Subject: Conveyor tunnel car wash for our station sites

We equip petrol stations and want a compact conveyor tunnel car wash with its own weather shelter, for 120 sites a year. The driver stays in the car.

The cars are 1.7 to 2.0 m wide without mirrors, up to 2.0 m high and 5.0 m long, with wheelbases up to 3.3 m, tyres up to 300 mm wide and a mass up to 2,500 kg. Nose, tail, roof and sides must come out washed down to the sills, then rinsed and dried. We need 50 cars an hour at peak, on no more than 150 l of water a car. Nothing that washes may press on a car with more than 150 N.

The plot is 4.8 m wide and 17 m long, and planning allows 3.9 m of height. The slab may be opened to a depth of 300 mm, no more. The whole installation may weigh 8 t. Each site provides 380 V, three phases, 50 Hz, 100 A, with 28.5 kW as the agreed installed load. It also has compressed air at 0.8 MPa and water from a tank.

The wash stands outdoors, open at both ends, and is wet with shampoo and wax all day.

Staff and drivers walk through it. Nothing that moves in the floor may trap a foot (ISO 13854). Emergency stops must be in reach along the lane. After a stop nothing may fall onto a car, and staff must be able to push whatever touches its sides away by hand. Fixed equipment beside the lane must bear a person who leans on it with 300 N at a height of 1 m. The roof must bear one fitter of 100 kg, on a board.

**Design reasoning**

## What the cars and the plot ask

A car of 2,500 kg puts about 6,200 N on one wheel. Fifty cars an hour means one every 72 s. The 300 mm floor limit sets the conveyor's wheels, and the 28.5 kW must be shared between drying and everything else.

## Moving the car

| Option | At the brief's limits | Verdict |
|---|---|---|
| Belts under both wheel tracks | two cars slide on the bed: 5,000 kg × 9.81 × 0.2 = 9.8 kN, and two long pits | loses |
| Rollers that push the left wheels | cars roll: 5,000 × 9.81 × 0.015 = 0.74 kN, one narrow trench | chosen |

Two 81X chains carry six rollers, 68 links or 4,506 mm apart. A roller pushes the front wheel. The next one comes up well behind the rear wheel, even at a 3.3 m wheelbase. Cars take every second roller: 9.01 m at 0.141 m/s is 64 s, or 56 an hour.

Twelve-tooth sprockets have a pitch radius of 128 mm, and the returning rollers reach 233 mm below the slab. Sixteen teeth would need 316 mm.

A braked tyre of 330 mm radius climbs the roller at 0.73 of its load, 4.5 kN. Two such cars ask 9.0 kN × 0.128 m = 1,150 N·m. The 2.2 kW gearmotor gives 1,800, and its limiter slips at 2,200.

The tyre runs on four 50 × 30 × 3 ribs in a 400 mm channel. With two ribs sharing a wheel over 770 mm between ties, bending is 3,100 × 770 / 4 / 3,800 mm³ = 157 MPa, below the 235 of S235.

## Feet at the two ends of the chain

At the entrance the rollers lift a hinged flap from below. At the exit they go down through an open slot of 170 mm, ahead of a short flap that a foot is meant to lift. A roller passes that flap's tip at only 27 mm, so a switch under the flap cuts the inverter's torque when a foot lifts it, and the inverter then waits for a new start command. At both hinges the roller passes with 134 mm to spare, even with the take-up fully out. ISO 13854 asks 120 for a foot.

## Nine brushes around one car

**Roof.** A brush on a vertical carriage needs two guided, synchronised sides in the spray. A swing frame needs two bearings, and its cross tube keeps the sides together. With 1.2 m arms the brush would get down only to 0.9 m and miss low bonnets. With 1.6 m arms it reaches 0.5 m. Eight counterweights leave it an estimated 120 N heavy with its arms level. Air feeds only the lifting side of the cylinders, so they can't push the brush down.

**Nose, sides and tail.** One pair of tall brushes can't serve both ends: arms that trail give way to the nose but leave the tail. The first pair therefore trails, and the second leads and follows the tail. Each brush reaches 206 mm past the middle.

**Sills.** The tall leaves end 318 mm above the slab, so four short brushes, tilted by 15°, wash on below them, down to between 220 and 280 mm by the arm's angle. Their arms stop at 66° from the travel, so a car can always push them back.

The tall arms hang on 50 mm pins. If the whole estimated 90 kg hung at 1.2 m, the pin would see 1,060 N·m / 12,270 mm³ = 86 MPa. A 40 mm pin would see 169, in a load that comes back with every car. The pin is welded only to the beam's upper wall, away from the peak of the bending.

## Torque, axis by axis

Foam on wet paint is taken as friction 0.5.

| Axis | Needs | Has |
|---|---|---|
| Top lift, arms level | 120 N × 1.6 m = 192 N·m | 2 × 1,178 N × 0.335 m = 789 |
| Top lift, at the bottom | about 150, estimated | 2 × 1,178 N × 0.118 m = 278 |
| Top spin | 120 × 0.5 × 0.5 m = 30 | 44 |
| Tall swing, 100 N on the side | 120 | 473 at 0.6 MPa; set to 0.15 |
| Tall spin | side: 100 × 0.5 × 0.5 m = 25; nose or tail, arm at 30°: 208 × 0.5 × 0.5 m = 52, and more as it opens further | 29; 58 for a moment, so a flat nose or tail can stall it |
| Short spin | 77 × 0.5 × 0.4 m = 15 | 29 |

The short cylinders wash at 0.12 MPa. At the end of their swing that gives 198 N × 0.101 m / 0.258 m = 77 N on the car.

## Water and air

Three swinging bars with 15 jets loosen dirt at 2 MPa, and four arches foam, wash and rinse at 0.4 MPa. Together they pass about 156 l/min. A 5 m car passes a station in 35 s. The two wash arches share a valve and stand 3.6 m apart, so they run for 61 s. That makes about 113 l.

The blowers' mouths stand 1.03 m behind the rinse, so a car drips for 7 s first. Four 4 kW blowers take 16 of the 28.5 kW.

To leave about 0.4 MPa at the arches, the wash pump gives 100 l/min at 0.45 MPa. That is 0.75 kW in the water and about 1.4 at the shaft, at an assumed efficiency of 55%, so it has 1.5 kW. With 2.2 kW the whole load would be 28.95. The foam arch has the longest hose, about 10 m with a 13 mm bore. It takes some 0.08 MPa at 24.5 l/min, so that arch gets about 0.37 MPa and 4% less water.

## Frame and shelter

Four portals of 150 × 4 box stand on anchored feet. Channels along their tops tie them together, brace the walls and serve as trays. Bolts of M12 and up cross the hollow sections in welded sleeves, so the walls aren't crushed.

The roof is two 0.5 mm skins bonded to 50 × 50 × 2.5 rafters. Without help from the skins, the fitter bends a rafter to 981 N × 3.98 m / 4 / 6,780 mm³ = 144 MPa. A 40 mm rafter would reach 238 and yield.

## Materials and processes at 120 a year

| Pieces | Material | Process, and what it asks |
|---|---|---|
| Portals, arms, conveyor | S235 | sawn or laser-cut, welded, hot-dip galvanised; hollow parts need vents |
| Pivots | S355 | turned, galvanised with their weldments, bearing seats masked |
| Spindles, spray pipes, arches | stainless 304 | turned, or sawn and bent |
| Pusher axles | stainless 420, 35 HRC | turned, hardened: 8,594 N × 165.5 mm / 2,651 mm³ = 537 MPa when the limiter slips on a 200 mm tyre |
| Push rollers | acetal | turned; run dry on their axles |
| Brush cores | aluminium 6063-T6 | extruded with 16 keyhole slots; about 1,670 m a year carry the die |
| Leaves, 224 a wash | EVA foam | steel-rule die |
| Sprockets | S355 | laser-cut, welded to turned hubs |
| Wall tubes, pillars | galvanised DX51D | sawn; punched and folded |
| Cabinets, fascia | DC01 | folded, welded, powder-coated |
| Blower housings | S235 | laser-cut, rolled, welded, powder-coated |

Gearmotors, cylinders, mounted bearings, chains, pumps, valves, glass and controls are bought.

## Cables, hoses and stopping

The electrical cabinet stands in the left entrance pillar and the air cabinet in the right. Motor cables run mainly in the left top channel, air and water in the right. Each moving arm gets a hanging loop. The conveyor's supply runs in a floor duct.

Nine stop buttons drop the contactors and vent the air. The side arms go limp, while check valves hold the top brush.

## Putting it up, and service

The wheel aligner and conveyor go into the trench first. Portals, short brushes, top brush and tall brushes follow, then sprays and dryer. Walls, pillars, pumps, top channels, glass and roof come next, then the fittings and wiring. Leaves slide out of their slots without taking a brush down. After 66 mm of take-up, two links can come out of each chain.

## Check against the brief

| Target | Verdict |
|---|---|
| 50 cars an hour | met: 56 |
| Height 2.0 m | met: the roof passes at 2,020 mm; leaves of the raised top brush at 2,149, blowers at 2,295 |
| Width 1.7 to 2.0 m | missed at 1.7 m on narrow tyres, and to be tested at both limits. With wheel tracks of 1.45 to 1.70 m and the left tyre in the middle of its channel, the right short brush's middle reaches 59 mm into the narrowest car, and its lower end clears the widest by 17. But the tyre can run 50 mm or more to either side, a 200 mm tyre 100 and a small car's 165 mm tyre (400 − 165) / 2 = 118, which leaves that brush 118 − 59 = 59 mm short of the narrowest car (step 3), and the right tall leaves bend by 119 mm on the widest car even with the tyre in the middle and the arms fully open, and by 119 + 100 = 219 with a 200 mm tyre at the channel's right edge |
| Wheelbase, tyres, car mass | wheelbase met: 4,506 mm between rollers; tyres met: 300 mm in a 400 mm channel; the ribs bear 2,500 kg, but the exit flap with a wheel on its tip is to be tested |
| Wash and drying result | to be tested |
| 150 l a car | about 113 l; to be tested |
| 150 N on the car | missed on nose and tail: a flat nose that pushes a tall arm back at 30° meets 420 N × 0.297 m / 0.6 m = 208 N at 0.15 MPa, and more as the arm opens further; the second pair presses as hard on a flat tail (step 2). Tall brushes on the sides about 100 N, top 120 N with its arms level, but about 150 N·m / 0.43 m = 349 N at the bottom of its swing, so a low bonnet is missed too (step 4), short about 80 N; to be tested |
| Plot 4.8 × 17 m, height 3.9 m | met: 4.29 × 15.2 m with ducts, 3.46 m |
| Floor 300 mm | met: 233 |
| 8 t | 7.2 t estimated; to be weighed |
| 28.5 kW, 100 A | met: the motors take 27.75 kW, and light, dosing pumps and the 24 V supply 0.5, so 28.25 in all; about 64 A estimated |
| No trapped foot | hinges met: 134 mm; exit slot missed: a roller passes the flap's tip at 27 mm, not 120. The flap's switch stops the conveyor, but whether a foot lifts the flap in time and how far the chain runs on are to be tested (step 1), as are the rollers on the open track |
| Outdoors, wet all day | not shown: the DC01 sheets and blower housings have no zinc under their coating, and must be galvanised unless a corrosion test with shampoo and wax clears them |
| Stops | reach met from the first portal to the exit: buttons at most 3.43 m apart, so one is within 1.72 m. Ahead of that portal only the left side has a button, so the right entrance pillar needs one too; the rest met by the circuit; to be tested |
| 300 N lean | met, under the 205 MPa of stainless 304: arch leg 300 N × 0.5 m × 1.2 m / 1.7 m / 1,122 mm³ = 94 MPa, spray base about 155 |
| Fitter on the roof | met, under the 235 MPa of S235: 144 MPa, and about 23 more from the roof's own weight (77 N/m × 3.98² m² / 8 / 6,780 mm³) |

Trade-offs I accept:
- The conveyor guides only the left wheels, so narrow cars run off-centre.
- When both tall arms close, their leaves mesh by 413 mm and will wear; the cores stay 487 mm apart.
- The raised counterweights pass 28 mm under the ceiling.

Still open:
- The conveyor drive's terminal box stands 78 mm above the slab beside the exit, where people can trip on it. The cover that it needs isn't in the model yet.
- All drying air comes from above, so the lower sides will dry least. If they stay wet in the test, part of the blowers' air must be led to the sides.

## What comes next

The model that follows doesn't have the changes of steps 2 to 5 yet. All five steps hold up its release.
1. Exit flap: test whether a foot lifts it in time, and how far the chain runs on after its switch has cut the torque. If a roller can still reach the foot, the flap's tip must move back until rollers pass it at 120 mm, and a tyre must still cross the wider slot.
2. Tall brushes: their air must fall while a nose pushes the arms open or they follow a tail, to keep to 150 N, and come back to 0.15 MPa for the sides. Each valve's regulator holds one pressure, so work out what lowers it, and how far at each angle. Test whether the arms still close.
3. Right short brushes: they must reach over 59 mm further in, and their leaves must still clear the next arch when the arms are pushed open. Work out what that costs beside the widest car.
4. Top brush: at the bottom the float valve must carry at least 86 of the 150 N·m, which takes 0.19 MPa. Work out its pressure at each angle, and add a sensor for that angle.
5. Side cylinders: air must enter at the rod ends to close the arms. The eight hoses are drawn to the cap ends, where it would open them, and must move.

design.py (build123d, millimetres) builds the pieces and their assembly, and ends with product, the parts list, where each made piece names the folder of its shop programs. Part 1 of 5:

FILE: design.py
"""Conveyor tunnel car wash with nine brushes, in its glazed shelter. x across, y along the travel, z up."""
import math
from collections import defaultdict
from contextlib import contextmanager

from build123d import *


X, Y, Z = Vector(1, 0, 0), Vector(0, 1, 0), Vector(0, 0, 1)
SIDES = {"left": -1, "right": 1}
CLEAR = {6: 6.6, 8: 9, 10: 11, 12: 13.5, 16: 17.5}  # ISO 273, medium
TAP_DRILL = {10: 8.5, 12: 10.2}
PITCH = {6: 1, 8: 1.25, 10: 1.5, 12: 1.75, 14: 2, 16: 2}
PILOT, TAPPING_CLEAR = 3.8, 5.5  # for 4.8 tapping screws
CLADDING_CLEAR = 7.5  # for M6, with room for a welded frame's tolerance
RIVET_NUT, STUD_HOLE = 9, 6  # holes for M6 rivet nuts and clinch studs
CABLE_HOLE, HOSE_HOLE = 14, 25

# Facade
OPENING, WALL = 1480, 2050  # from the middle to a pillar, and to the columns' outer faces
SKIN, SKIN_BEND = 1.5, 5
PILLAR_W, PILLAR_D, PILLAR_H, PILLAR_LIP, PILLAR_LAP = WALL + SKIN - OPENING, 290, 3335, 45, 238
PILLAR_X = OPENING + PILLAR_W / 2
DOT_D, DOT_PITCH, DOT_ROW, DOT_COLUMNS, DOT_ROWS, DOT_TOP = 16, 48, 33, 9, 64, 2785
PILLAR_SCREWS = (300, 1400, 2560, 3180)
BACK_SCREWS, BACK_W, BACK_H = (300, 1700, 3000), 510, 3230
BACK_SCREW_X = (25, 490)  # from the opening's edge
FOOT_T, PILLAR_ANCHORS = 5, ((-180, 150), (80, 150))
FASCIA_Z, FASCIA_H, FASCIA_OUT, FASCIA_D = 2720, 620, 200, 260
FASCIA_SCREWS, FASCIA_SCREW_Y = (100, 520), 35
BEARER_X, BEARER_W, BEARER_D, BEARER_INSET = 450, 85, 50, 8  # rubber blocks between the fascia and the roof
LAMP_X, LAMP_Z, LAMP_D, LAMP_HOLE, LAMP_SCREWS = (1055, 1265), 3005, 185, 150, 84
CAMERA_AT, CAMERA_SCREWS = (135, 2850), 25  # on the left pillar, from its middle
FLOOD_AT, FLOOD_SCREWS = (50, 2815), 70  # on the right pillar
MIRROR_AT, MIRROR_D, MIRROR_SCREWS, MIRROR_TILT, MIRROR_RIM = (25, 2110), 630, 230, 4, 24
SIGN_W, SIGN_Z, SIGN_H, SIGN_T, SIGN_SCREW_X = 550, 535, 1435, 3, 250
NOTICE_Z, NOTICE_H, NOTICE_W = 585, 560, 535
SIGN_SCREWS = (NOTICE_Z + 20, NOTICE_Z + NOTICE_H - 20, SIGN_Z + SIGN_H - 20)

# Sign column
STAND_AT, STAND_W, STAND_D, STAND_H, STAND_POST, STAND_SHEET = (-1840, -750), 430, 120, 1630, 60, 2
STAND_RECESS, STAND_ANCHORS, STAND_SCREWS = 8, 90, (150, 1480)
HEADER_W, HEADER_H, HEADER_D, LOCK_X, LOCK_HOLE = 400, 510, 25, 180, 16.2
PLACARD_W, PLACARD_Z, PLACARD_H, PLACARD_INSET = 270, 190, 880, 15
TOUCH_Z, TOUCH_WINDOW, STOP_HOLE = 1400, (192, 138), 22.5
STOP_BOX, STOP_SCREWS, STOP_X, STOP_Z, FLANK_Y = (110, 66, 50), (-40, 40), 52, 1240, 25  # stop buttons on the portals and the column's flank

# Shelter walls
LENGTH, BAYS, BAY, COLUMN, COLUMN_WALL, COLUMN_H = 10800, 6, 1720, 100, 3, 3240
COLUMN_Y = [LENGTH / 2 + BAY * (k - BAYS / 2) for k in range(BAYS + 1)]
RAIL_W, RAIL_H, RAIL_WALL, SILL_WALL, TRANSOM_Z = 50, 100, 2, 3, 2450
WEEP, WEEP_Z = 11, 13  # drains in the columns and sills
PANE_LAP, PANE_T, TAPE_T, PANE_Z = 20, 6, 3, 5
PANE_W, PANE_H = BAY - COLUMN + 2 * PANE_LAP, TRANSOM_Z + PANE_LAP - PANE_Z
BAND_Z, BAND_H, COLUMN_SCREW_Y = 2480, 850, 25
EAVES_X, EAVES_L = 1992, BAY * BAYS / 2 + COLUMN / 2
WALL_TIE_Y, WALL_TIE_W, WALL_TIE_T = COLUMN_Y[2:6], 60, 8  # the top beams take the wind on the walls

# Roof: an arc with a straight end on each side
ROOF_R, ROOF_SLOPE, ROOF_END, ROOF_SKIN, BOND_LINE = 30000, 3.5, 310, 0.5, 0.15
ROOF_PANELS, ROOF_PANEL = 10, 1130
ROOF_Y = (LENGTH - ROOF_PANELS * ROOF_PANEL) / 2
RAFTER_W, RAFTER_H, RAFTER_WALL = 50, 50, 2.5
RAFTER_Y = [k * (ROOF_PANEL - RAFTER_W) / 2 for k in (-1, 0, 1)]
ROOF_T = RAFTER_H + 2 * (ROOF_SKIN + BOND_LINE)
VERGE_H, EDGING_H, VERGE_T, EDGING_T, EAVES_ANGLE = 70, 40, 1.5, 2, 50
SIN, COS = math.sin(math.radians(ROOF_SLOPE)), math.cos(math.radians(ROOF_SLOPE))
ROOF_SEAT = (EAVES_X - (ROOF_R - ROOF_T - COLUMN) * SIN) / COS  # along the straight end, to the eaves beam
CROWN = COLUMN_H + ROOF_R - (ROOF_R - ROOF_T - COLUMN) * COS + ROOF_SEAT * SIN

# Portals
POST, POST_WALL, POST_X, POST_H, PLATE = 150, 4, 1525, 2950, 12
PORTAL_Y = (2025, 4350, 7780, 10050)  # top brush, tall brushes, tall brushes, dryer
FOOT, FOOT_ANCHORS, VENT = 250, 200, 60
CAP_L, CAP_BOLTS = 290, (220, 80)
BEAM_L = 3500
SLEEVES = {12: (20, 3), 14: (22, 3.5), 16: (25, 4)}  # by bolt: tube and wall; welded in and ground flush, where a bolt passes through a hollow section
SLEEVE_HOLE = {bolt: d + 0.25 for bolt, (d, _) in SLEEVES.items()}
TRAY_W, TRAY_H, TRAY_T, TRAY_START, TRAY_END = 200, 75, 5, 310, PORTAL_Y[3] + POST / 2
TRAY_X, TRAY_Z = POST_X + CAP_BOLTS[0] / 2, POST_H + POST
LIGHT_L, LIGHT_SCREWS, LIGHT_Z = 1240, 550, 28
VALVE_Z = 1720

# Mounted bearings, JIS B 1559: bore, ring's outside, ring's ends, set screw, its length and place, barrel, barrel's half width, bolt, its hole and pitch, length, foot, seat
BEARINGS = {
    "UCP205": dict(bore=25, ring=34, ends=(-14, 20), screw=6, screw_l=6, screw_z=15.5, barrel=68, half=11, bolt=10, hole=13, pitch=105, length=140, foot=13, seat=36.5),
    "UCP208": dict(bore=40, ring=53, ends=(-19, 30), screw=8, screw_l=10, screw_z=23, barrel=96, half=15, bolt=14, hole=17, pitch=137, length=184, foot=16, seat=49.2),
    "UCFL208": dict(bore=40, ring=53, ends=(-19, 30), screw=8, screw_l=10, screw_z=23, barrel=92, half=15, bolt=14, hole=16, pitch=144, length=175, foot=15, seat=21),
    "UCFL210": dict(bore=50, ring=63, ends=(-19, 33), screw=8, screw_l=10, screw_z=26, barrel=108, half=18, bolt=16, hole=19, pitch=157, length=197, foot=16, seat=22)}
SMALL_BLOCK, BLOCK, FLANGE, BIG_FLANGE = BEARINGS.values()
STACK, BIG_STACK = (b["seat"] + b["ends"][1] for b in (FLANGE, BIG_FLANGE))  # from an arm's face to the end of its bearing
SHAFT, SHAFT_ROOM, LEAD_IN, BORE_PLAY = 40, 4, 1, 0.02
BOSS_D, BOSS_H, BOSS_THREAD, EYE_W, EYE_PIN = 35, 40, 26, 20, 16
BOSS_HOLE, BOSS_PAD = BOSS_D + 0.3, (130, 80, 8)  # the pad spreads a cylinder's force over a tube's wall
WASHER_D, BIG_WASHER_D, WASHER_T, END_SCREW, END_THREAD = 50, 62, 5, 10, 20

# Brushes: EVA leaves, sewn to keders that slide into the keyhole slots of an extruded core
LEAVES, LEAF_T, FINGER, SLIT, LEAF_ROOT, LEAF_SPINE, LEAF_INSET = 16, 6, 25, 6, 55, 75, 18
KEDER_D, KEDER_R, KEDER_CLOTH, KEDER_FLAP, KEYHOLE_D, KEYHOLE_NECK, BAND_W = 6, 44, 0.5, 25, 7, 3, 12
CORE_R, CORE_VOID_R, CORE_HUB_R, CORE_SPOKE, CORE_BORE = 50, 37, 25, 16, 40.4
TOP_CORE, TALL_CORE, SHORT_CORE, LONG_BRUSH_R, SHORT_BRUSH_R = 2200, 2300, 620, 500, 400
LEAF_ROWS = {"Long": (35, 2), "Short": (19, 1)}  # fingers of a leaf, and leaves on a keder
CORE_GRIP, CORE_SCREWS = 200, (50, 150)
DRIVE_D, DRIVE_L, DRIVE_HUB, TORQUE_ARM = 25, 90, 92, 150  # NMRV 050 hollow shaft
KEYS = {25: (8, 7, 4, 70), 28: (8, 7, 4, 50), 50: (14, 9, 5.5, 90)}  # DIN 6885: width, height, depth in the shaft, length
SPINDLE_L, IDLE_STUB_L = 591, 460

# Top brush
PIVOT_Y, PIVOT_Z, PIVOT_BEARING_X = PORTAL_Y[0] - POST / 2 - BLOCK["seat"], 2550, 1500
TOP_ARM_X, TOP_ARM_W, TOP_ARM_H, ARM_WALL, TOP_REACH, TOP_TAIL, ARM_END = 1325, 50, 100, 3, 1600, 570, 100
TOP_DROOP, TOP_RANGE = 41, (-37, 41)
GUSSET_L, GUSSET_H, GUSSET_T, STUB_L = 190, 170, 6, 250
STUB_PROUD = 10  # a stub passes through its arm, and is welded to both walls before the cross tube covers its end
WEIGHT_D, WEIGHT_T, WEIGHTS, TAIL_T = 250, 50, 4, 20  # they leave the brush 120 N heavy, of which the cylinders take a part while it washes
LIFT_LEVER, LIFT_AHEAD, LIFT_BASE_Z, LIFT_BRACKET = 350, 195, 1150, (300, 120)  # the cylinder's foot stands ahead of the post
# Air cylinders: bore, barrel's outside, rod, stroke, barrel from and to, length between the eyes when shut
CYLINDERS = {"Lift": dict(bore=50, tube=58, rod=20, stroke=400, span=(100, 730), shut=1065),
             "Tall": dict(bore=63, tube=70, rod=20, stroke=320, span=(45, 485), shut=574),  # ISO 15552, with an ISO 8139 rod eye
             "Short": dict(bore=50, tube=58, rod=20, stroke=80, span=(30, 216), shut=314)}  # ISO 15552, with an ISO 8139 rod eye

# Tall and short brushes
ARM, PIN_L = 100, 400
TALL_PIVOT_X, TALL_REACH, TALL_RANGE, TALL_LEVER, TALL_BASE_X = 1300, 1200, (-7, 57), 300, 495
TALL_WAYS = (1, -1)  # the first pair's arms trail, and wash the nose; the second pair's lead: they stay open until the nose has passed, and follow the tail as they close
TALL_ARM_Z = POST_H - 2 * BOSS_H - EYE_W - ARM / 2
TALL_PIN, TALL_PIN_L, TALL_TAIL = BIG_FLANGE["bore"], TRAY_Z - TALL_ARM_Z + ARM / 2 + BIG_STACK - 1, 110
SHORT_X, SHORT_Y, SHORT_POST_H, SHORT_FOOT, SHORT_ANCHORS, SHORT_CAP = 1700, (3160, 8010), 800, 190, 146, 120
SHORT_KNEE, SHORT_HEAD, SHORT_TILT, SHORT_DRAWN, SHORT_RANGE = 320, 190, 15, 45, (18, 66)  # the arm ends well short of square to the lane, so a car can always push it back
SHORT_ARM_Z = SHORT_POST_H + 10 + STACK + ARM / 2
SHORT_LEVER, SHORT_BASE, LUG_W, LUG_L, LUG_T, LUG_DROP = (74, 69), 340, 70, 60, 8, 10
BRACKET, BRACKET_Z = 50, 740

# Conveyor; what lies below the floor stands in a trench
TRACK_X, TRACK_W, TRACK_TOP, TRACK_T, TRACK_LIP, TRACK_BEND, CHANNEL = -785, 540, 85, 5, 55, 6, 400
SECTIONS, SECTION_L, TRACK_START = 4, 3210, -1890
RIBS, RIB_PITCH, RIB_W, RIB_H, RIB_TOP, RIB_END, TRACK_WALL = 4, 100, 50, 30, 20, 45, 3
TIE_Y, TIE_W, TIE_H = (-1540, -770, 0, 770, 1540), 60, 40
PAD_Y, PAD_W, PAD_L, PAD_ANCHOR_X = (-1300, 1300), 110, 120, 350  # the pads lie on the trench's edges
CHAIN_PITCH, CHAIN_H, CHAIN_ROLLER, CHAIN_INSIDE, CHAIN_PLATE = 66.27, 28.5, 23, 27, 4  # conveyor chain 81X
CHAIN_LINKS, CHAIN_X, CHAIN_RAIL, WEAR_T, CLIP_T, COVER_L = 408, 240, 40, 12, 5, 3175
CHAIN_RAIL_TOP = RIB_TOP - RIB_H + CHAIN_RAIL
CHAIN_Z = CHAIN_RAIL_TOP + WEAR_T + CHAIN_H / 2
TEETH, SPROCKET_D, SPROCKET_T, HUB_D, HUB_L, HUB_X, HUB_PLAY = 12, 280, 20, 90, 90, 207, 0.1
PITCH_R = round(CHAIN_PITCH / 2 / math.sin(math.pi / TEETH), 1)
CENTRES = CHAIN_PITCH * (CHAIN_LINKS - TEETH) / 2
OVERHANG, WHEEL_Z = (CENTRES - SECTIONS * SECTION_L) / 2, CHAIN_Z - PITCH_R
TRACK_BOTTOM = WHEEL_Z - PITCH_R - CHAIN_H / 2 - CLIP_T - TRACK_T
IDLER_Y = TRACK_START - OVERHANG
WHEEL_Y = {-1: IDLER_Y, 1: IDLER_Y + CENTRES}  # by end: -1 the entrance, 1 the exit
CHEEK_T, CHEEK_BACK, CHEEK_CORNER, CHEEK_BORE, NUT_PLATE_T, SENSOR_AT = 10, 290, 15, 62, 15, (-110, 62)
SENSOR_L, SENSOR_GAP = 60, 2  # the pulse switch and the flap switch, and their gap to the sprocket's teeth and to the flap
TAKE_UP = (-10, 160)  # from the new chain's place: over two pitches, so a pair of links can be taken out
JACK_X, JACK_Y, JACK_T, JACK_L = 26, 75, 20, 220
END_BAR_W, END_BAR_H, END_BAR_GAP = 100, 50, 28
FLAP_HINGE = {-1: 300 + TAKE_UP[1], 1: 300}  # from the shaft; the rollers pass the hinge at over 120, a foot's gap to ISO 13854
FLAP_W, FLAP_T, FLAP_PIN, FLAP_PIN_L, FLAP_OPEN, SEAT_W = CHANNEL - 10, 10, 16, 590, 106, 30
FLAP_TUBE = SLEEVES[FLAP_PIN][0]
FLAP_Z = RIB_TOP - FLAP_T - FLAP_TUBE / 2
NOSE = {end: y + END_BAR_GAP + END_BAR_W for end, y in FLAP_HINGE.items()}
FLAP_TIP, FLAP_RISE = {-1: FLAP_HINGE[-1] + RIB_END - 3, 1: 150}, {-1: 0, 1: 10}  # from the hinge, and the slope at rest
REST_AT, REST_W, REST_H, REST_NOSE = 125, 90, 70, 20  # the exit flap's rests, from the hinge
SWITCH_AT, SWITCH_LUG, SWITCH_DROP = (80, 180), (105, 30), 20  # the exit flap's switch, from the middle of the hinge; its lug, and how far that lies under the flap
WHEEL_SHAFT, WHEEL_SHAFT_END, GEAR_HUB_X, GEAR_HUB_L, GEAR_KEYS, GEAR_TORQUE_ARM = 50, 345, 340, 200, (52, 148), 250
PUSHERS = 6  # 4.5 m apart: the next roller rises behind any car's rear wheel
PUSHER_Y, ROLLER_D, ROLLER_L, AXLE_D, AXLE_PIN, LINK_T, LINK_H = -1780, 66, 240, 30, 16, 14, 26
ROLLER_BORE, AXLE_PLAY, SPRING_PIN = AXLE_D + 0.5, 0.2, 5
LINK_X = CHAIN_X - CHAIN_INSIDE / 2 - CHAIN_PLATE - LINK_T
PUSHER_TRAVEL = 3500  # as far as the pushers run in a straight line
COLLAR_D, COLLAR_L = 54, 15
GUIDE_H, GUIDE_T, GUIDE_ROOT, GUIDE_L, GUIDE_FLARE = TRACK_TOP - PLATE, 10, 145, 830, 20
BED_ROLLERS, BED_PITCH, BED_ROLLER_D, BED_L, BED_T, BED_H, BED_Z, BED_PADS, BED_GAP = 5, 100, 89, 800, 10, 120, -40, (-330, 330), 8  # wheel aligner
BED_Y = IDLER_Y - NOSE[-1] - BED_GAP - BED_T - BED_L / 2
SLAB = 2 * PITCH_R - CHAIN_Z + ROLLER_D / 2  # all heights are from the slab, which lies so far above the returning rollers in the trench, at z = 0

# Sprays
PIPE_D, PIPE_WALL, PIPE_CAP_T, G14, G14_PITCH = 25, 3.5, 3, 13.157, 1.337  # nozzle thread G1/4, ISO 228
SOCKET_D, SOCKET_TOP, SOCKET_BORE, NOZZLE_THREAD, NOZZLE_L, TAIL_L = 20, 28, 9, 13, 16, 38
JET_BORE, ARCH_BORE = 1.2, 1.6  # 15 jets pass 58 l/min at 2 MPa, and the arches' 32 nozzles 98 l/min at 0.4 MPa
SPRAY_H, SPRAY_D, SPRAY_SPAN, SPRAY_T, SPRAY_END_T = 1070, 170, (-110, 340), 2, 6
SPRAY_X, SPRAY_Y, SPRAY_TOP_Z = 1670, 1665, 3180
SPRAY_PIPE, SPRAY_NOZZLES, SPRAY_INLET, SPRAY_BEARINGS = (30, 1040), [120 + 210 * k for k in range(5)], 420, (60, 1010)
PIPE_SEAT_D, PIPE_SEAT_L = 24.95, 55  # the pipe's ends are ground for the UCP205 bores
SPRAY_PIPE_Y, INLET_WAY = SPRAY_T + SMALL_BLOCK["seat"], X.rotate(Axis.Z, 30)
ROCKER, CRANK, LINK, SWING, LEVER_Z, LEVER_T, LINK_PIN, LINK_PLATE = 40, 20, 110, 30, 878, 12, 10, 8
SPRAY_MOTOR_Z, SPRAY_FOOT, SPRAY_FOOT_T, SPRAY_FOOT_HOLES, CRANK_SHAFT, CRANK_BORE = 830, 40, 5.5, (54, 44), 13.96, 14  # NMRV 030
CRANK_REACH, CRANK_Y = math.hypot(LINK, ROCKER * math.cos(math.radians(SWING))), SPRAY_T + SPRAY_FOOT
CRANK_X = math.sqrt(CRANK_REACH ** 2 - (CRANK_Y - SPRAY_PIPE_Y) ** 2)
LEVER_ANGLE = math.degrees(math.atan2(CRANK_Y - SPRAY_PIPE_Y, CRANK_X) + math.asin(LINK / CRANK_REACH))  # in the middle of its swing
HOOD_X, HOOD_Z, HOOD_D, HOOD_TAB, HOOD_END_Z = (-103, 155), (795, 917), 104, 24, 862  # the guard over crank and link
HOOD_SCREWS = [(x, z) for x in (-70, 110) for z in (HOOD_Z[0] - 14, HOOD_Z[1] + 14)]
SPRAY_BOLTS, SPRAY_BOLT_Y, SPRAY_PAD, SPRAY_ANCHORS, PHOTOCELL_AT = (100, 970), 105, (155, 130), ((-70, 85), (280, 85)), (130, 600)
ARCH_H, ARCH_BEND, ARCH_GAP = 2450, 100, 15
RINSE_X, RINSE_Y, RINSE_H = POST_X + (POST - ARM) / 2, 9170, 2300  # the rinse has its own posts, and a metre to drip before the dryer
ARCHES = {"foam": (1, PORTAL_Y[0] + POST / 2, 2760), "first wash": (-1, PORTAL_Y[1] - POST / 2, 2660),  # the way its posts' faces look, their place, its height
          "second wash": (1, PORTAL_Y[2] + POST / 2, 2660), "rinse": (-1, RINSE_Y - ARM / 2, 2660)}
ARCH_LEG_NOZZLES, ARCH_TOP_NOZZLES, TAB_Z, TAB_X, TAB_T = (-2000, -1200), (300, 900), (500, 2200), 35, 4

# Dryer
BLOWER_X, BLOWER_Z, BLOWER_BOLTS = (420, 1080), 2815, (245, 240)
SCROLL = ((140, -520), (130, -215), (-235, -215), (-235, 255), (275, 255), (275, -250), (250, -520))
SCROLL_RADII, SCROLL_W, SCROLL_T, SCROLL_RIM = (16, 205, 230, 250, 300), 150, 2, 12
BLOWER_BACK_T, BLOWER_FRONT_T, INLET_D, GUARD_D, GUARD_T, GUARD_SCREWS = 6, 3, 390, 440, 2, 207
IMPELLER_D, IMPELLER_T, BLADES, BLADE_ROOT, BLADE_H, FAN_HUB_D, FAN_HUB_L, FAN_DISC_Z, IMPELLER_EYE = 380, 3, 6, 70, 128, 60, 62, 22, 300
FAN_SHAFT, FAN_SHAFT_L, MOTOR_SPIGOT, MOTOR_SCREWS = 28, 60, 110, 65  # IEC 112, flange B14

# Pumps, water panel and cabinets
PANEL_W = PORTAL_Y[3] - POST / 2 - RINSE_Y - ARM / 2
PANEL_X, PANEL_Y, PANEL_Z, PANEL_T, PANEL_FLANGE = 1610, RINSE_Y + (ARM + PANEL_W) / 2, (1150, 2250), 3, 65
SKID_AT, SKID_W, SKID_L, SKID_H, SKID_T, SKID_LIP, PUMP_Y, PUMP_BOLTS = (1720, PANEL_Y), 300, 600, 70, 5, 50, (150, -150), (100, 180)
PUMPS = {"Wash pump": (380, 170, 290), "Pressure pump": (620, 180, 330)}  # height, motor's diameter and length
PANEL_UNITS = {"Water valve": ((280, 120, 100), 125, [(PUMP_Y[0], 1900)]),  # width, height, depth; screws; places along y and z
               "Jet manifold": ((220, 60, 100), 95, [(PUMP_Y[1], 1900)]),
               "Dosing pump": ((110, 170, 150), 40, [(PUMP_Y[0] + k * 110, 1450) for k in (-1, 1)])}
OUTLET_PITCH, FOAMER, FOAMER_SCREWS = 60, (160, 100, 60), (-55, 55)
CANISTER, CANISTER_NECK, CANISTER_Y, STORE_AT, STORE_W, STORE_L, STORE_H = (270, 220, 390), 30, (-130, 130), (1825, 10220), 290, 480, 80
CABINET_X, CABINET_Z, CABINET_W, CABINET_H, CABINET_D, CABINET_RIM = 1735, 500, 400, 1700, 230, 25  # sealed: its 2.3 m2 of wall pass 250 W at a rise of 20 K
DOOR_T, GASKET_T, DOOR_GAP = 2, 5, 3.5  # hinges and latches hold the door with its foam squeezed by 30%
DOOR_Y = PILLAR_D + SKIN + DOOR_GAP + DOOR_T
HINGE_D, HINGE_L, HINGE_PIN, LATCH_X, LATCH_CAM, DOOR_FITTINGS = 16, 40, 8, CABINET_X - 150, 35, [CABINET_Z + z for z in (200, 850, 1500)]
HINGE_AT = (CABINET_X + CABINET_W / 2 + 20, DOOR_Y + HINGE_D / 2)
STIFFENER, STIFFENER_WALL, STIFFENER_L, STIFFENER_X = 20, 1.5, 1600, (CABINET_X - 95, CABINET_X + 140)
ENTRY, ENTRY_Y, ENTRY_RIM, ENTRY_T = (320, 170), 180, 20, 4  # the gland plate in a cabinet's floor
DIN_L, DIN_SCREWS, DIN_Z, AIR_DIN_Z = 330, 155, (1630, 1385, 1210, 1020, 830, 600, 330), (1200, 950, 700)
HANDLE_AT = (CABINET_X, CABINET_Z + DIN_Z[-1])
CABINET_EARTH, DOOR_EARTH, PILLAR_EARTH_Z, TRAY_EARTH, LUG_TAIL = (160, DIN_Z[0] - 110), (CABINET_X + 105, 1850), 2600, (TRAY_START + 90, 62), 22
BOARD_W, BOARD_H, BOARD_T, BOARD_INSET, BOARD_Z, BOARD_STANDOFF = 130, 90, 1.6, 5, 1520, 10
BOARD_PLUG_INSET, BOARD_WATER_X = 12, 30
EXIT_LAMP_Z, EXIT_STOP_Z, EXIT_HOLE, TRAY_WINDOW = 2100, 1300, 60, (TRAY_W + 10, TRAY_H + 30)

# Cable ways
CABLE_BEND = 3.8  # radius, in diameters
RISERS, STRIP_RISERS, SIDE_LANES, LEADS_Y = (218, 229, 240, 252), range(145, 196, 10), (190, 179, 168, 157), 266  # in a cabinet
GLAND_COLUMNS, GLAND_PITCH, GLAND_ROWS, DUCT_ROW = 6, 25, (130, 152, 174, 192, 210), 240  # columns on each side of the middle
PILLAR_LANES, DRIP_Z, DRIP_PITCH = (52, 40, 30, 22, 14), CABINET_Z - 80, 15  # by gland row: between the cabinet and the pillar's front
TRAY_ROOM, LAYERS, OVER_TRAY = 168, ((23, 21), (38, 14), (49, 7), (57, 7)), TRAY_Z + TRAY_H + 16  # a layer's height, and the pitch of its lanes
RAMP, ON_BEAM, DROP_X, INNER_DROP_X = (1450, 1330), TRAY_Z + 10.5, TRAY_X + 165, TRAY_X - 135
BEAM_LANES, CROSSING_LANES = (-22, 0, 22, -11, 11), (-35, 35, -46, 46, -54, 54, -61, 61, -68, 68)
DUCT_AT, DUCT_WINDOW, DUCT_PITCH, DUCT_Z = (-50, DUCT_ROW), (180, 50), 32, -140
DOOR_LOOP = 60  # the door's earth wire hangs in a loop, which it takes up as it opens
GLAND = (147, -60, 46)  # on a brush gearmotor's terminal box
SPRAY_LEAD, SPRAY_HOSE = ((220, -130, 660), (220, 72, 660), (220, 72, 740)), ((260, -130, SPRAY_INLET), (260, 5, SPRAY_INLET))


# Features that many pieces share

def facing(point, way, x=None):
    """The place at a point whose z runs along way."""
    return Plane(origin=Vector(point), z_dir=way, x_dir=x).location


def rod(d, start, end, mode=Mode.ADD):
    way = Vector(end) - Vector(start)
    with Locations(facing(start, way)):
        Cylinder(d / 2, way.length, align=(Align.CENTER, Align.CENTER, Align.MIN), mode=mode)


def block(x, y, z, r=0, mode=Mode.ADD):
    """A block between pairs of coordinates, with its upright edges rounded by r."""
    with BuildSketch(Plane.XY.offset(z[0]), mode=Mode.PRIVATE) as outline:
        with Locations((sum(x) / 2, sum(y) / 2)):
            RectangleRounded(x[1] - x[0], y[1] - y[0], r) if r else Rectangle(x[1] - x[0], y[1] - y[0])
    extrude(outline.sketch, z[1] - z[0], dir=Z, mode=mode)


def holes(d, way, length, points):
    """Holes along way, each with its middle at a point."""
    with Locations(*[facing(p, way) for p in points]):
        Cylinder(d / 2, length, mode=Mode.SUBTRACT)


def blind_thread(d, depth, mouth, way):
    """A tapped hole whose drill goes three pitches deeper and leaves its point; way points out of the piece."""
    r, deep = TAP_DRILL[d] / 2, depth + 3 * PITCH[d]
    with Locations(facing(mouth, way)):
        add(turned((0, 0), (d / 2, 0), (d / 2, -depth), (r, -depth), (r, -deep), (0, -deep - 0.6 * r)), mode=Mode.SUBTRACT)


def turned(*profile):
    """The solid of a profile (radius, z) about z."""
    with BuildPart(mode=Mode.PRIVATE) as solid:
        with BuildSketch(Plane.XZ):
            Polygon(*profile, align=None)
        revolve(axis=Axis.Z)
    return solid.part


def shaft_profile(*steps, start=0, bore=0):
    """The profile (radius, z) of falling steps (diameter, length), with a lead-in at each end."""
    z, points = start, []
    for d, length in steps:
        points += [(d / 2, z), (d / 2, z + length)]
        z += length
    first, last = points[0][0], points[-1][0]
    return [(bore / 2, start), (first - LEAD_IN, start), (first, start + LEAD_IN), *points[1:-1], (last, z - LEAD_IN), (last - LEAD_IN, z), (bore / 2, z)]


def box_tube(w, h, wall, way, start, end):
    """Hollow section, EN 10219, along x, y or z; w is the level side (along x if it stands upright)."""
    with BuildSketch(Plane(way * start, x_dir=Y if way == X else X, z_dir=way), mode=Mode.PRIVATE) as section:
        RectangleRounded(w, h, 2 * wall)
        RectangleRounded(w - 2 * wall, h - 2 * wall, wall, mode=Mode.SUBTRACT)
    extrude(section.sketch, end - start, dir=way)


def mitre(point, way):
    """Saws off all that lies beyond a point, seen along way."""
    split(bisect_by=Plane(origin=point, z_dir=way), keep=Keep.BOTTOM)


def folded(points, t, radii):
    """The section of a folded sheet, whose metal lies left of the line through the points; radii: inside the bends."""
    p = [Vector(*q) for q in points]
    ways = [(b - a).normalized() for a, b in zip(p, p[1:])]
    left = [Vector(-w.Y, w.X) for w in ways]
    q = [p[0] + left[0] * t, *(c + (a + b) * (t / (1 + a.dot(b))) for c, a, b in zip(p[1:], left, left[1:])), p[-1] + left[-1] * t]
    with BuildLine(mode=Mode.PRIVATE) as outline:
        for line, hand in ((p, 1), (q, -1)):
            here = line[0]
            for k, (corner, u, v) in enumerate(zip(line[1:], ways, ways[1:])):
                r = (radii[k] if isinstance(radii, tuple) else radii) + t * (u.cross(v).Z * hand > 0)
                run = r * math.tan(math.acos(u.dot(v)) / 2)
                Line(here, corner - u * run)
                here = corner + v * run
                TangentArc(corner - u * run, here, tangent=u)
            Line(here, line[-1])
        Line(p[0], q[0])
        Line(p[-1], q[-1])
    return Face(Wire.combine(outline.edges())[0])


def pattern(w, h):
    return [(a * w / 2, b * h / 2) for a in (-1, 1) for b in (-1, 1)]


def flat(w, h, t, r=0, centre=(0, 0), bores=(), windows=()):
    """A flat plate on z = 0; bores: (diameter, points); windows: (w, h, middle)."""
    with BuildPart() as piece:
        with BuildSketch():
            with Locations(centre):
                RectangleRounded(w, h, r) if r else Rectangle(w, h)
            for d, points in bores:
                with Locations(*points):
                    Circle(d / 2, mode=Mode.SUBTRACT)
            for a, b, middle in windows:
                with Locations(middle):
                    RectangleRounded(a, b, 3, mode=Mode.SUBTRACT)
        extrude(amount=t)
    return piece.part


def disc(d, t, bore=0):
    with BuildPart() as piece:
        with BuildSketch():
            Circle(d / 2)
            if bore:
                Circle(bore / 2, mode=Mode.SUBTRACT)
        extrude(amount=t)
    return piece.part


def sleeve(bolt, length):
    d, wall = SLEEVES[bolt]
    return disc(d, length, d - 2 * wall)


def keyway(d, place):
    """The seat of a DIN 6885 key in a shaft along z, open to +x."""
    w, _, depth, length = KEYS[d]
    with BuildSketch(Plane((d / 2 - depth, 0, place), x_dir=Z, z_dir=X), mode=Mode.PRIVATE) as seat:
        SlotOverall(length, w)
    extrude(seat.sketch, depth + 1, dir=X, mode=Mode.SUBTRACT)


def keyway_top(d):
    return d / 2 - KEYS[d][2] + KEYS[d][1] + 0.3


def keyed_bore(d, start, end, play=BORE_PLAY):
    r = (d + play) / 2
    add(turned((0, start), (r + LEAD_IN, start), (r, start + LEAD_IN), (r, end - LEAD_IN), (r + LEAD_IN, end), (0, end)), mode=Mode.SUBTRACT)
    block((0, keyway_top(d)), (-KEYS[d][0] / 2, KEYS[d][0] / 2), (start, end), mode=Mode.SUBTRACT)


# Facade

def dot_rows():
    """Each row of a pillar's perforation as (x of its first hole, z, holes)."""
    return [(-DOT_PITCH * (DOT_COLUMNS - 1 - k % 2) / 2, DOT_TOP - k * DOT_ROW, DOT_COLUMNS - k % 2) for k in range(DOT_ROWS)]


def pillar(side, pilots, outlet):
    inner, outer = -side * PILLAR_W / 2, side * PILLAR_W / 2
    line = [(inner + side * PILLAR_LIP, PILLAR_D), (inner, PILLAR_D), (inner, 0), (outer, 0), (outer, PILLAR_LAP)]
    with BuildPart() as piece:
        extrude(folded(line[::side], SKIN, SKIN_BEND), PILLAR_H, dir=Z)
        holes(CLADDING_CLEAR, X, 10, [(outer, COLUMN_Y[0] - COLUMN_SCREW_Y, z) for z in PILLAR_SCREWS])
        holes(STUD_HOLE, Y, 10, [(inner + side * BACK_SCREW_X[0], PILLAR_D, PILLAR_EARTH_Z)])
        holes(PILOT, X, 10, [(inner, FASCIA_SCREW_Y, FASCIA_Z + z) for z in FASCIA_SCREWS])
        holes(PILOT, Y, 10, [(inner + side * BACK_SCREW_X[0], PILLAR_D, z) for z in BACK_SCREWS] + [(x, 0, z) for x, z in pilots])
        holes(CABLE_HOLE, Y, 10, [(outlet[0], 0, outlet[1])])
        holes(DOT_D, Y, 10, [(x + k * DOT_PITCH, 0, z) for x, z, count in dot_rows() for k in range(count)])
    return piece.part


def make_left_pillar():
    return pillar(-1, [(CAMERA_AT[0] + s * CAMERA_SCREWS, CAMERA_AT[1]) for s in (-1, 1)] + [(s * MIRROR_SCREWS, MIRROR_AT[1]) for s in (-1, 1)], CAMERA_AT)


def make_right_pillar():
    return pillar(1, [(FLOOD_AT[0] + s * FLOOD_SCREWS, FLOOD_AT[1]) for s in (-1, 1)] + [(s * SIGN_SCREW_X, z) for s in (-1, 1) for z in SIGN_SCREWS], FLOOD_AT)


def make_pillar_foot():
    left, right = SKIN - PILLAR_W / 2, PILLAR_W / 2 - SKIN - COLUMN - 10
    return flat(right - left, PILLAR_D - 2 * SKIN, FOOT_T, 8, ((left + right) / 2, PILLAR_D / 2), [(CLEAR[12], PILLAR_ANCHORS)], [(*DUCT_WINDOW, DUCT_AT)])


def back_screws():
    return [[(OPENING + x, z) for z in BACK_SCREWS] for x in BACK_SCREW_X]


def door_window():
    return CABINET_W - 2 * CABINET_RIM, CABINET_H - 2 * CABINET_RIM, (CABINET_X, CABINET_Z + CABINET_H / 2)


def pillar_back(bores, windows):
    lip, column = back_screws()
    return flat(BACK_W, BACK_H, SKIN, 0, (OPENING + SKIN_BEND + BACK_W / 2, BACK_H / 2), [(TAPPING_CLEAR, lip), (CLADDING_CLEAR, column), *bores], windows)


def make_entrance_back():
    return pillar_back([], [door_window(), (*TRAY_WINDOW, (TRAY_X, TRAY_Z + TRAY_H / 2))])


def make_exit_back():
    return pillar_back([(LAMP_HOLE, [(CABINET_X, EXIT_LAMP_Z)]), (PILOT, [(CABINET_X + s * LAMP_SCREWS, EXIT_LAMP_Z) for s in (-1, 1)]),
                        (STOP_HOLE, [(CABINET_X, EXIT_STOP_Z)]), (EXIT_HOLE, [(TRAY_X, TRAY_Z + TRAY_H / 2)])], [])


def make_fascia():
    front, rear = -FASCIA_OUT, FASCIA_D - FASCIA_OUT
    with BuildPart() as piece:
        extrude(Plane.YZ * folded([(rear, FASCIA_H), (front, FASCIA_H), (front, 0), (rear, 0)], SKIN, SKIN_BEND), OPENING, dir=X, both=True)
        holes(LAMP_HOLE, Y, 10, [(x, front, LAMP_Z - FASCIA_Z) for x in LAMP_X])
        holes(PILOT, Y, 10, [(x, front, LAMP_Z - FASCIA_Z + s * LAMP_SCREWS) for x in LAMP_X for s in (-1, 1)])
        holes(PILOT, Z, 10, [(s * CAMERA_SCREWS, 0, 0) for s in (-1, 1)])
        holes(CABLE_HOLE, Z, 10, [(0, 0, 0)])
    return piece.part


def make_fascia_end():
    return flat(FASCIA_D - 2 * SKIN, FASCIA_H - 2 * SKIN, SKIN, SKIN_BEND + 1, (FASCIA_D / 2 - FASCIA_OUT, FASCIA_H / 2), [(TAPPING_CLEAR, [(FASCIA_SCREW_Y, z) for z in FASCIA_SCREWS])])


def make_sign_plate():
    return flat(SIGN_W, SIGN_H, SIGN_T, 2, (0, SIGN_Z + SIGN_H / 2), [(TAPPING_CLEAR, [(s * SIGN_SCREW_X, z) for s in (-1, 1) for z in SIGN_SCREWS])])


def make_notice_plate():
    return flat(NOTICE_W, NOTICE_H, SIGN_T, 2, (0, NOTICE_Z + NOTICE_H / 2), [(TAPPING_CLEAR, [(s * SIGN_SCREW_X, z) for s in (-1, 1) for z in SIGN_SCREWS[:2]])])


def make_mirror_bar():
    return flat(2 * MIRROR_SCREWS + 40, 60, FOOT_T, 5, bores=[(TAPPING_CLEAR, [(s * MIRROR_SCREWS, 0) for s in (-1, 1)])])


# Sign column

def stand_post(flank):
    with BuildPart() as piece:
        box_tube(STAND_POST, STAND_D, STAND_SHEET, Z, PLATE, STAND_H)
        holes(PILOT, Y, 10, [(0, STAND_D / 2, z) for z in STAND_SCREWS])
        if flank:
            holes(STOP_HOLE, X, 10, [(-STAND_POST / 2, FLANK_Y, STOP_Z)])
            holes(40, X, 10, [(STAND_POST / 2, FLANK_Y, STOP_Z)])  # for its nut and cable
    return piece.part


def make_stand_post():
    return stand_post(False)


def make_button_post():  # its flank carries the entrance's stop button
    return stand_post(True)


def make_stand_foot():
    return flat(STAND_W, STAND_D, PLATE, 4, bores=[(CLEAR[12], [(s * STAND_ANCHORS, 0) for s in (-1, 1)]), (30, [(0, 0)])])


def make_stand_cap():
    return flat(STAND_W, STAND_D, STAND_SHEET, 4)


def placard_screws():
    return [(x, PLACARD_Z + PLACARD_H / 2 + z) for x, z in pattern(PLACARD_W - 2 * PLACARD_INSET, PLACARD_H - 2 * PLACARD_INSET)]


def stand_screws():
    return [(s * (STAND_W - STAND_POST) / 2, z) for s in (-1, 1) for z in STAND_SCREWS]


def stand_panel(w, bores, windows=()):
    return flat(w, STAND_H - PLATE, STAND_SHEET, 0, (0, (STAND_H + PLATE) / 2), bores, windows)


def make_stand_front():
    return stand_panel(STAND_W - 2 * STAND_POST, [(PILOT, placard_screws())])


def make_stand_back():
    return stand_panel(STAND_W - 10, [(TAPPING_CLEAR, stand_screws())], [(*TOUCH_WINDOW, (0, TOUCH_Z))])


def make_placard():
    return flat(PLACARD_W, PLACARD_H, SIGN_T, 2, (0, PLACARD_Z + PLACARD_H / 2), [(TAPPING_CLEAR, placard_screws())])


def make_stand_header():
    w, h, corner = HEADER_W / 2, HEADER_H / 2, 2 * STAND_SHEET + 0.5
    with BuildPart() as piece:
        extrude(Plane.XZ * folded([(-w, HEADER_D), (-w, 0), (w, 0), (w, HEADER_D)], STAND_SHEET, STAND_SHEET), h - corner, dir=Y, both=True)
        extrude(Plane.YZ * folded([(-h, HEADER_D), (-h, 0), (h, 0), (h, HEADER_D)], STAND_SHEET, STAND_SHEET), w - corner, dir=X, both=True)
        holes(LOCK_HOLE, Z, 10, [(-LOCK_X, 0, 0)])
    return piece.part


# Shelter

def column_screws(end):
    """The rivet nuts of a column, by face; end: -1 or 1 for the first or last of a wall."""
    sides = [(COLUMN / 2, s * COLUMN_SCREW_Y, z) for s in (-1, 1) for z in PILLAR_SCREWS[0 if s == end else 2:]]
    backs = [(OPENING + BACK_SCREW_X[1] - WALL + COLUMN / 2, -end * COLUMN / 2, z) for z in BACK_SCREWS]
    return [(X, sides)] + [(-Y * end, backs)] * abs(end)


def column(end):
    with BuildPart() as piece:
        box_tube(COLUMN, COLUMN, COLUMN_WALL, Z, 0, COLUMN_H + 20)
        mitre((EAVES_X - WALL + COLUMN / 2, 0, COLUMN_H), (SIN, 0, COS))
        for way, points in column_screws(end):
            holes(RIVET_NUT, way, 20, points)
        holes(WEEP, X, 20, [(-COLUMN / 2, 0, WEEP_Z)])
    return piece.part


def make_column():
    return column(0)


def make_first_column():
    return column(-1)


def make_last_column():
    return column(1)


def make_sill():
    end = (BAY - COLUMN) / 2
    with BuildPart() as piece:
        box_tube(RAIL_W, RAIL_H, SILL_WALL, Y, -end, end)
        holes(SLEEVE_HOLE[12], Z, 2 * RAIL_H, [(0, 0, 0)])
        holes(WEEP, X, 20, [(-RAIL_W / 2, s * (end - 50), WEEP_Z - RAIL_H / 2) for s in (-1, 1)])
    return piece.part


def make_sill_sleeve():
    return sleeve(12, RAIL_H)


def make_wall_tie():
    start, end = TRAY_X - WALL_TIE_W / 2, WALL - COLUMN
    return flat(end - start, WALL_TIE_W, WALL_TIE_T, 0, ((start + end) / 2, 0), [(CLEAR[12], [(TRAY_X, 0)])])


def make_transom():
    with BuildPart() as piece:
        box_tube(RAIL_W, RAIL_H, RAIL_WALL, Y, (COLUMN - BAY) / 2, (BAY - COLUMN) / 2)
        holes(WEEP, Z, 20, [(0, 0, -RAIL_H / 2)])
    return piece.part


def roof_screw_places():
    """One in every rafter that lies on an eaves beam, from the middle of the shelter toward one end."""
    return [(k + 0.5) * ROOF_PANEL + y for k in range(ROOF_PANELS // 2) for y in RAFTER_Y][:-1]


def make_eaves_beam():
    with BuildPart() as piece:
        box_tube(COLUMN, COLUMN, COLUMN_WALL, Y, 0, EAVES_L)
        holes(RIVET_NUT, Z, 20, [(0, y, COLUMN / 2) for y in roof_screw_places()])
    return piece.part


def band_screws():
    return [(s * (BAY / 2 - COLUMN_SCREW_Y), z) for s in (-1, 1) for z in PILLAR_SCREWS[2:]]


def make_band_panel():
    return flat(BAY - 4, BAND_H, SKIN, 0, (0, BAND_Z + BAND_H / 2), [(CLADDING_CLEAR, band_screws())])


def roof_point(side, along, depth):
    """(x, z) from the crown, so far along a straight end and so deep under the roof's top."""
    return side * ((ROOF_R - depth) * SIN + along * COS), (ROOF_R - depth) * COS - ROOF_R - along * SIN


def roof_band(top, bottom, end=ROOF_END):
    with BuildSketch(mode=Mode.PRIVATE) as band:
        with BuildLine():
            for depth in (top, bottom):
                ThreePointArc(roof_point(-1, 0, depth), (0, -depth), roof_point(1, 0, depth))
            for s in (-1, 1):
                Polyline(roof_point(s, 0, top), roof_point(s, end, top), roof_point(s, end, bottom), roof_point(s, 0, bottom))
        make_face()
    return band.sketch


def roof_screw_holes(places):
    for s in (-1, 1):
        x, z = roof_point(s, ROOF_SEAT, 0)
        holes(CLADDING_CLEAR, (s * SIN, 0, COS), 3 * ROOF_T, [(x, y, z) for y in places])


def roof_layer(top, bottom):
    with BuildPart() as piece:
        extrude(Plane.XZ * roof_band(top, bottom), ROOF_PANEL / 2, dir=Y, both=True)
        roof_screw_holes(RAFTER_Y)
    return piece.part


def make_roof_sheet():
    return roof_layer(0, ROOF_SKIN)


def make_ceiling_sheet():
    return roof_layer(ROOF_T - ROOF_SKIN, ROOF_T)


def make_rafter():
    at = lambda side, along: roof_point(side, along, ROOF_T / 2)
    with BuildPart() as piece:
        with BuildLine(Plane.XZ) as path:
            Line(at(-1, ROOF_END), at(-1, 0))
            ThreePointArc(at(-1, 0), (0, -ROOF_T / 2), at(1, 0))
            Line(at(1, 0), at(1, ROOF_END))
        with BuildSketch(Plane((at(-1, ROOF_END)[0], 0, at(-1, ROOF_END)[1]), x_dir=Y, z_dir=(COS, 0, SIN))):
            RectangleRounded(RAFTER_W, RAFTER_H, 2 * RAFTER_WALL)
            RectangleRounded(RAFTER_W - 2 * RAFTER_WALL, RAFTER_H - 2 * RAFTER_WALL, RAFTER_WALL, mode=Mode.SUBTRACT)
        sweep(path=path.line)
        roof_screw_holes([0])
    return piece.part


def make_noggin():  # it ties a verge's rafter, which lies beyond the eaves beams, to the next two
    with BuildPart() as piece:
        box_tube(RAFTER_W, RAFTER_H, RAFTER_WALL, Y, RAFTER_W / 2, RAFTER_Y[-1] - RAFTER_W / 2)
    return piece.part


def make_verge_board():
    with BuildPart() as piece:
        extrude(roof_band(0, VERGE_H), VERGE_T, dir=Z)
    return piece.part


def make_verge_edging():
    with BuildPart() as piece:
        extrude(roof_band(-EDGING_T, EDGING_H - EDGING_T, ROOF_END + EDGING_T), EDGING_T, dir=Z)
    return piece.part


def make_eaves_edging():
    with BuildPart() as piece:
        with BuildSketch():
            Rectangle(EAVES_ANGLE, EAVES_ANGLE, align=Align.MIN)
            with Locations((EDGING_T, EDGING_T)):
                Rectangle(EAVES_ANGLE, EAVES_ANGLE, align=Align.MIN, mode=Mode.SUBTRACT)
        extrude(amount=ROOF_PANELS * ROOF_PANEL / 2 - 1)
    return piece.part


# Portals

def make_beam_sleeve():
    return sleeve(12, POST)


def make_post_sleeve():
    return sleeve(BLOCK["bolt"], POST)


def make_arm_sleeve():
    return sleeve(FLANGE["bolt"], ARM)


def make_pivot_sleeve():
    return sleeve(BIG_FLANGE["bolt"], ARM)


def pivot_bolts():
    return [(PIVOT_BEARING_X - POST_X, 0, PIVOT_Z + s * BLOCK["pitch"] / 2) for s in (-1, 1)]


def cap_bolts():
    return [(s * POST_X + x, y, 0) for s in (-1, 1) for x, y in pattern(*CAP_BOLTS)]


def spray_bolts():
    return [(z - SPRAY_H / 2, 0, SPRAY_TOP_Z - SPRAY_BOLT_Y - POST_H - POST / 2) for z in SPRAY_BOLTS]


def blower_bolts():
    return [(s * x + k * BLOWER_BOLTS[0], 0, BLOWER_Z + BLOWER_BOLTS[1] - POST_H - POST / 2) for s in (-1, 1) for x in BLOWER_X for k in (-1, 1)]


def post_screws(offset=0):
    """(x, z) of the screws of an arch's tabs, and of a stop button's."""
    return [(TAB_X - offset, z) for z in TAB_Z], [(STOP_X - offset, STOP_Z + z) for z in STOP_SCREWS]


def panel_screws(offset=0):
    tabs, stops = post_screws(offset)
    return [stops[0], tabs[1]]


def post(brush_post):
    tabs, stops = post_screws()
    with BuildPart() as piece:
        box_tube(POST, POST, POST_WALL, Z, PLATE, POST_H - PLATE)
        holes(RIVET_NUT, Y, 2 * POST, [(x, 0, z) for x, z in tabs + stops] + [(0, 0, VALVE_Z)] * brush_post)
        if brush_post:
            holes(SLEEVE_HOLE[BLOCK["bolt"]], Y, 2 * POST, pivot_bolts())
    return piece.part


def make_brush_post():
    return post(True)


def make_post():
    return post(False)


def make_rinse_post():
    tabs, stops = post_screws(RINSE_X - POST_X)
    with BuildPart() as piece:
        box_tube(ARM, ARM, POST_WALL, Z, PLATE, RINSE_H)
        holes(RIVET_NUT, Y, 2 * ARM, [(x, 0, z) for x, z in tabs + stops[:1]])
    return piece.part


def make_rinse_cap():
    return flat(ARM - POST_WALL, ARM - POST_WALL, FOOT_T, 6, bores=[(25, [(0, 0)])])


def make_post_foot():
    return flat(FOOT, FOOT, PLATE, 10, bores=[(CLEAR[16], pattern(FOOT_ANCHORS, FOOT_ANCHORS)), (VENT, [(0, 0)])])


def make_post_cap():
    return flat(CAP_L, POST + 14, PLATE, 10, bores=[(12, pattern(*CAP_BOLTS)), (VENT, [(0, 0)])])


def light_screws():
    return [(s * LIGHT_SCREWS, -POST / 2, LIGHT_Z - POST / 2) for s in (-1, 1)]


def foamer_screws():
    return [(x, POST / 2, 0) for x in FOAMER_SCREWS]


def cross_beam(upright=(), level=(), nuts=()):
    """upright, level: (diameter, points) of the holes through it besides the posts' bolts; nuts: its rivet nuts."""
    with BuildPart() as piece:
        box_tube(POST, POST, POST_WALL, X, -BEAM_L / 2, BEAM_L / 2)
        holes(SLEEVE_HOLE[12], Z, 2 * POST, cap_bolts())
        for way, groups in ((Z, upright), (Y, level)):
            for d, points in groups:
                holes(d, way, 2 * POST, points)
        if nuts:
            holes(RIVET_NUT, Y, 20, nuts)
    return piece.part


def make_front_beam():
    return cross_beam(level=[(SLEEVE_HOLE[12], spray_bolts())], nuts=light_screws() + foamer_screws())


def make_brush_beam():
    return cross_beam(upright=[(TALL_PIN + 0.2, [(s * TALL_PIVOT_X, 0, 0) for s in (-1, 1)])], nuts=light_screws())


def make_dryer_beam():
    return cross_beam(level=[(SLEEVE_HOLE[12], blower_bolts())])


def top_beam(start, end):
    with BuildPart() as piece:
        with BuildSketch(Plane.YZ.offset(start)):
            Rectangle(TRAY_W, TRAY_H, align=(Align.CENTER, Align.MIN))
            with Locations((0, TRAY_T)):
                Rectangle(TRAY_W - 2 * TRAY_T, TRAY_H, align=(Align.CENTER, Align.MIN), mode=Mode.SUBTRACT)
        extrude(amount=end - start, dir=X)
        bolts = [y + s * CAP_BOLTS[1] / 2 for y in PORTAL_Y for s in (-1, 1)] + WALL_TIE_Y
        holes(CLEAR[12], Z, 20, [(y, 0, 0) for y in bolts if start < y < end])
        if start < TRAY_EARTH[0]:
            holes(STUD_HOLE, Y, 20, [(TRAY_EARTH[0], TRAY_W / 2, TRAY_EARTH[1])])
    return piece.part


def make_front_top_beam():  # a channel, which is also the cable tray
    return top_beam(TRAY_START, PORTAL_Y[1] - 1)

def make_rear_top_beam():
    return top_beam(PORTAL_Y[1] + 1, TRAY_END)


# Brushes, and the pieces that all their joints share

def core_lands(r):
    """The outline of a core's flat lands, one of which lies on +x."""
    return RegularPolygon(r, LEAVES, major_radius=False, rotation=180 / LEAVES, mode=Mode.PRIVATE)


def core_section():
    """The brush core's extrusion; a spoke lies on +x, and the keyhole slots lie between the lands."""
    with BuildSketch(mode=Mode.PRIVATE) as section:
        add(core_lands(CORE_R))
        with PolarLocations(KEDER_R, LEAVES, 180 / LEAVES):
            Circle(KEYHOLE_D / 2, mode=Mode.SUBTRACT)
            Rectangle(CORE_R, KEYHOLE_NECK, align=(Align.MIN, Align.CENTER), mode=Mode.SUBTRACT)
        Circle(CORE_VOID_R, mode=Mode.SUBTRACT)
        Circle(CORE_HUB_R)
        for angle in (0, 90):
            Rectangle(2 * CORE_VOID_R + 1, CORE_SPOKE, angle)
        fillet([v for v in section.vertices() if math.hypot(v.X, v.Y) < CORE_VOID_R + 1], 2)
        Circle(CORE_BORE / 2, mode=Mode.SUBTRACT)
    return section.sketch


def brush_core(length, screws):
    with BuildPart() as piece:
        extrude(core_section(), length, dir=-Z)
        holes(CLEAR[8], X, CORE_R, [(CORE_R * 0.6, 0, -z) for z in screws])
    return piece.part


def make_top_core():
    return brush_core(TOP_CORE, [*CORE_SCREWS, *(TOP_CORE - z for z in CORE_SCREWS)])


def make_tall_core():
    return brush_core(TALL_CORE, CORE_SCREWS)


def make_short_core():
    return brush_core(SHORT_CORE, CORE_SCREWS)


def leaf_outline(kind, radius):
    root, points = LEAF_ROOT + LEAF_SPINE, []
    for k in range(LEAF_ROWS[kind][0]):
        y = k * (FINGER + SLIT)
        points += [(root, y), (radius, y), (radius, y + FINGER), (root, y + FINGER)]
    return [(LEAF_ROOT, 0), *points[1:-1], (LEAF_ROOT, points[-1][1])]


def brush_leaf(kind, radius):
    with BuildPart() as piece:
        with BuildSketch():
            Polygon(*leaf_outline(kind, radius), align=None)
        extrude(amount=LEAF_T)
    return piece.part


def make_long_leaf():
    return brush_leaf("Long", LONG_BRUSH_R)


def make_short_leaf():
    return brush_leaf("Short", SHORT_BRUSH_R)


def spindle_profile():
    return shaft_profile((SHAFT, SPINDLE_L - DRIVE_L), (DRIVE_D, DRIVE_L), start=DRIVE_L - SPINDLE_L)


def make_spindle():
    """The shoulder for the gearmotor is at z = 0."""
    with BuildPart() as piece:
        add(turned(*spindle_profile()))
        keyway(DRIVE_D, DRIVE_L / 2)
        blind_thread(END_SCREW, END_THREAD, (0, 0, DRIVE_L), Z)
        holes(8, X, 2 * SHAFT, [(0, 0, DRIVE_L - SPINDLE_L + CORE_GRIP - z) for z in CORE_SCREWS])
    return piece.part


def make_idle_stub():
    with BuildPart() as piece:
        add(turned(*shaft_profile((SHAFT, IDLE_STUB_L))))
        holes(8, X, 2 * SHAFT, [(0, 0, CORE_GRIP - z) for z in CORE_SCREWS])
    return piece.part


def pivot_pin(d, length):
    with BuildPart() as piece:
        add(turned(*shaft_profile((d, length), start=-length)))
        blind_thread(END_SCREW, END_THREAD, (0, 0, 0), Z)
    return piece.part


def make_pivot_pin():
    return pivot_pin(SHAFT, PIN_L)


def make_tall_pin():  # it bears in its beam's lower wall and is welded to the upper one only, where it isn't bent
    return pivot_pin(TALL_PIN, TALL_PIN_L)


def make_boss():
    with BuildPart() as piece:
        add(turned(*shaft_profile((BOSS_D, BOSS_H))))
        blind_thread(12, BOSS_THREAD, (0, 0, BOSS_H), Z)
    return piece.part


def make_boss_pad():
    return flat(*BOSS_PAD, 10, bores=[(BOSS_HOLE, [(0, 0)])])


def make_end_washer():
    return disc(WASHER_D, WASHER_T, CLEAR[END_SCREW])


def make_pin_washer():
    return disc(BIG_WASHER_D, WASHER_T, CLEAR[END_SCREW])


# Top brush's swing frame: the pivot is the x axis, and the arms run along y

def make_top_arm():
    with BuildPart() as piece:
        box_tube(TOP_ARM_W, TOP_ARM_H, ARM_WALL, Y, -TOP_TAIL, TOP_REACH + ARM_END)
        holes(SHAFT + 0.2, X, 2 * TOP_ARM_W, [(0, 0, 0)])
        holes(SLEEVE_HOLE[BLOCK["bolt"]], Z, 2 * TOP_ARM_H, [(0, TOP_REACH + s * BLOCK["pitch"] / 2, 0) for s in (-1, 1)])
    return piece.part


def make_cross_tube():
    with BuildPart() as piece:
        box_tube(ARM, ARM, POST_WALL, X, TOP_ARM_W / 2 - TOP_ARM_X, TOP_ARM_X - TOP_ARM_W / 2)
        holes(12, Z, 20, [(s * (TOP_ARM_X - TOP_ARM_W - 15), 0, -ARM / 2) for s in (-1, 1)])  # vents for the zinc bath
    return piece.part


def make_gusset():
    with BuildPart() as piece:
        with BuildSketch():
            Polygon((0, 0), (GUSSET_L, 0), (GUSSET_L, 12), (12, GUSSET_H), (0, GUSSET_H), align=None)
        extrude(amount=GUSSET_T)
    return piece.part


def make_pivot_stub():
    with BuildPart() as piece:
        add(turned(*shaft_profile((SHAFT, STUB_L))))
    return piece.part


def make_tail_plate():
    return flat(TOP_ARM_W + 20, TOP_ARM_H + 20, TAIL_T, 5, bores=[(16, [(0, 0)])])


def make_lift_bracket():
    return flat(*LIFT_BRACKET, PLATE, 15, (LIFT_BRACKET[0] / 2 - 45, 0), [(BOSS_HOLE, [(0, 0)])])


def make_counterweight():
    return disc(WEIGHT_D, WEIGHT_T, CLEAR[16])
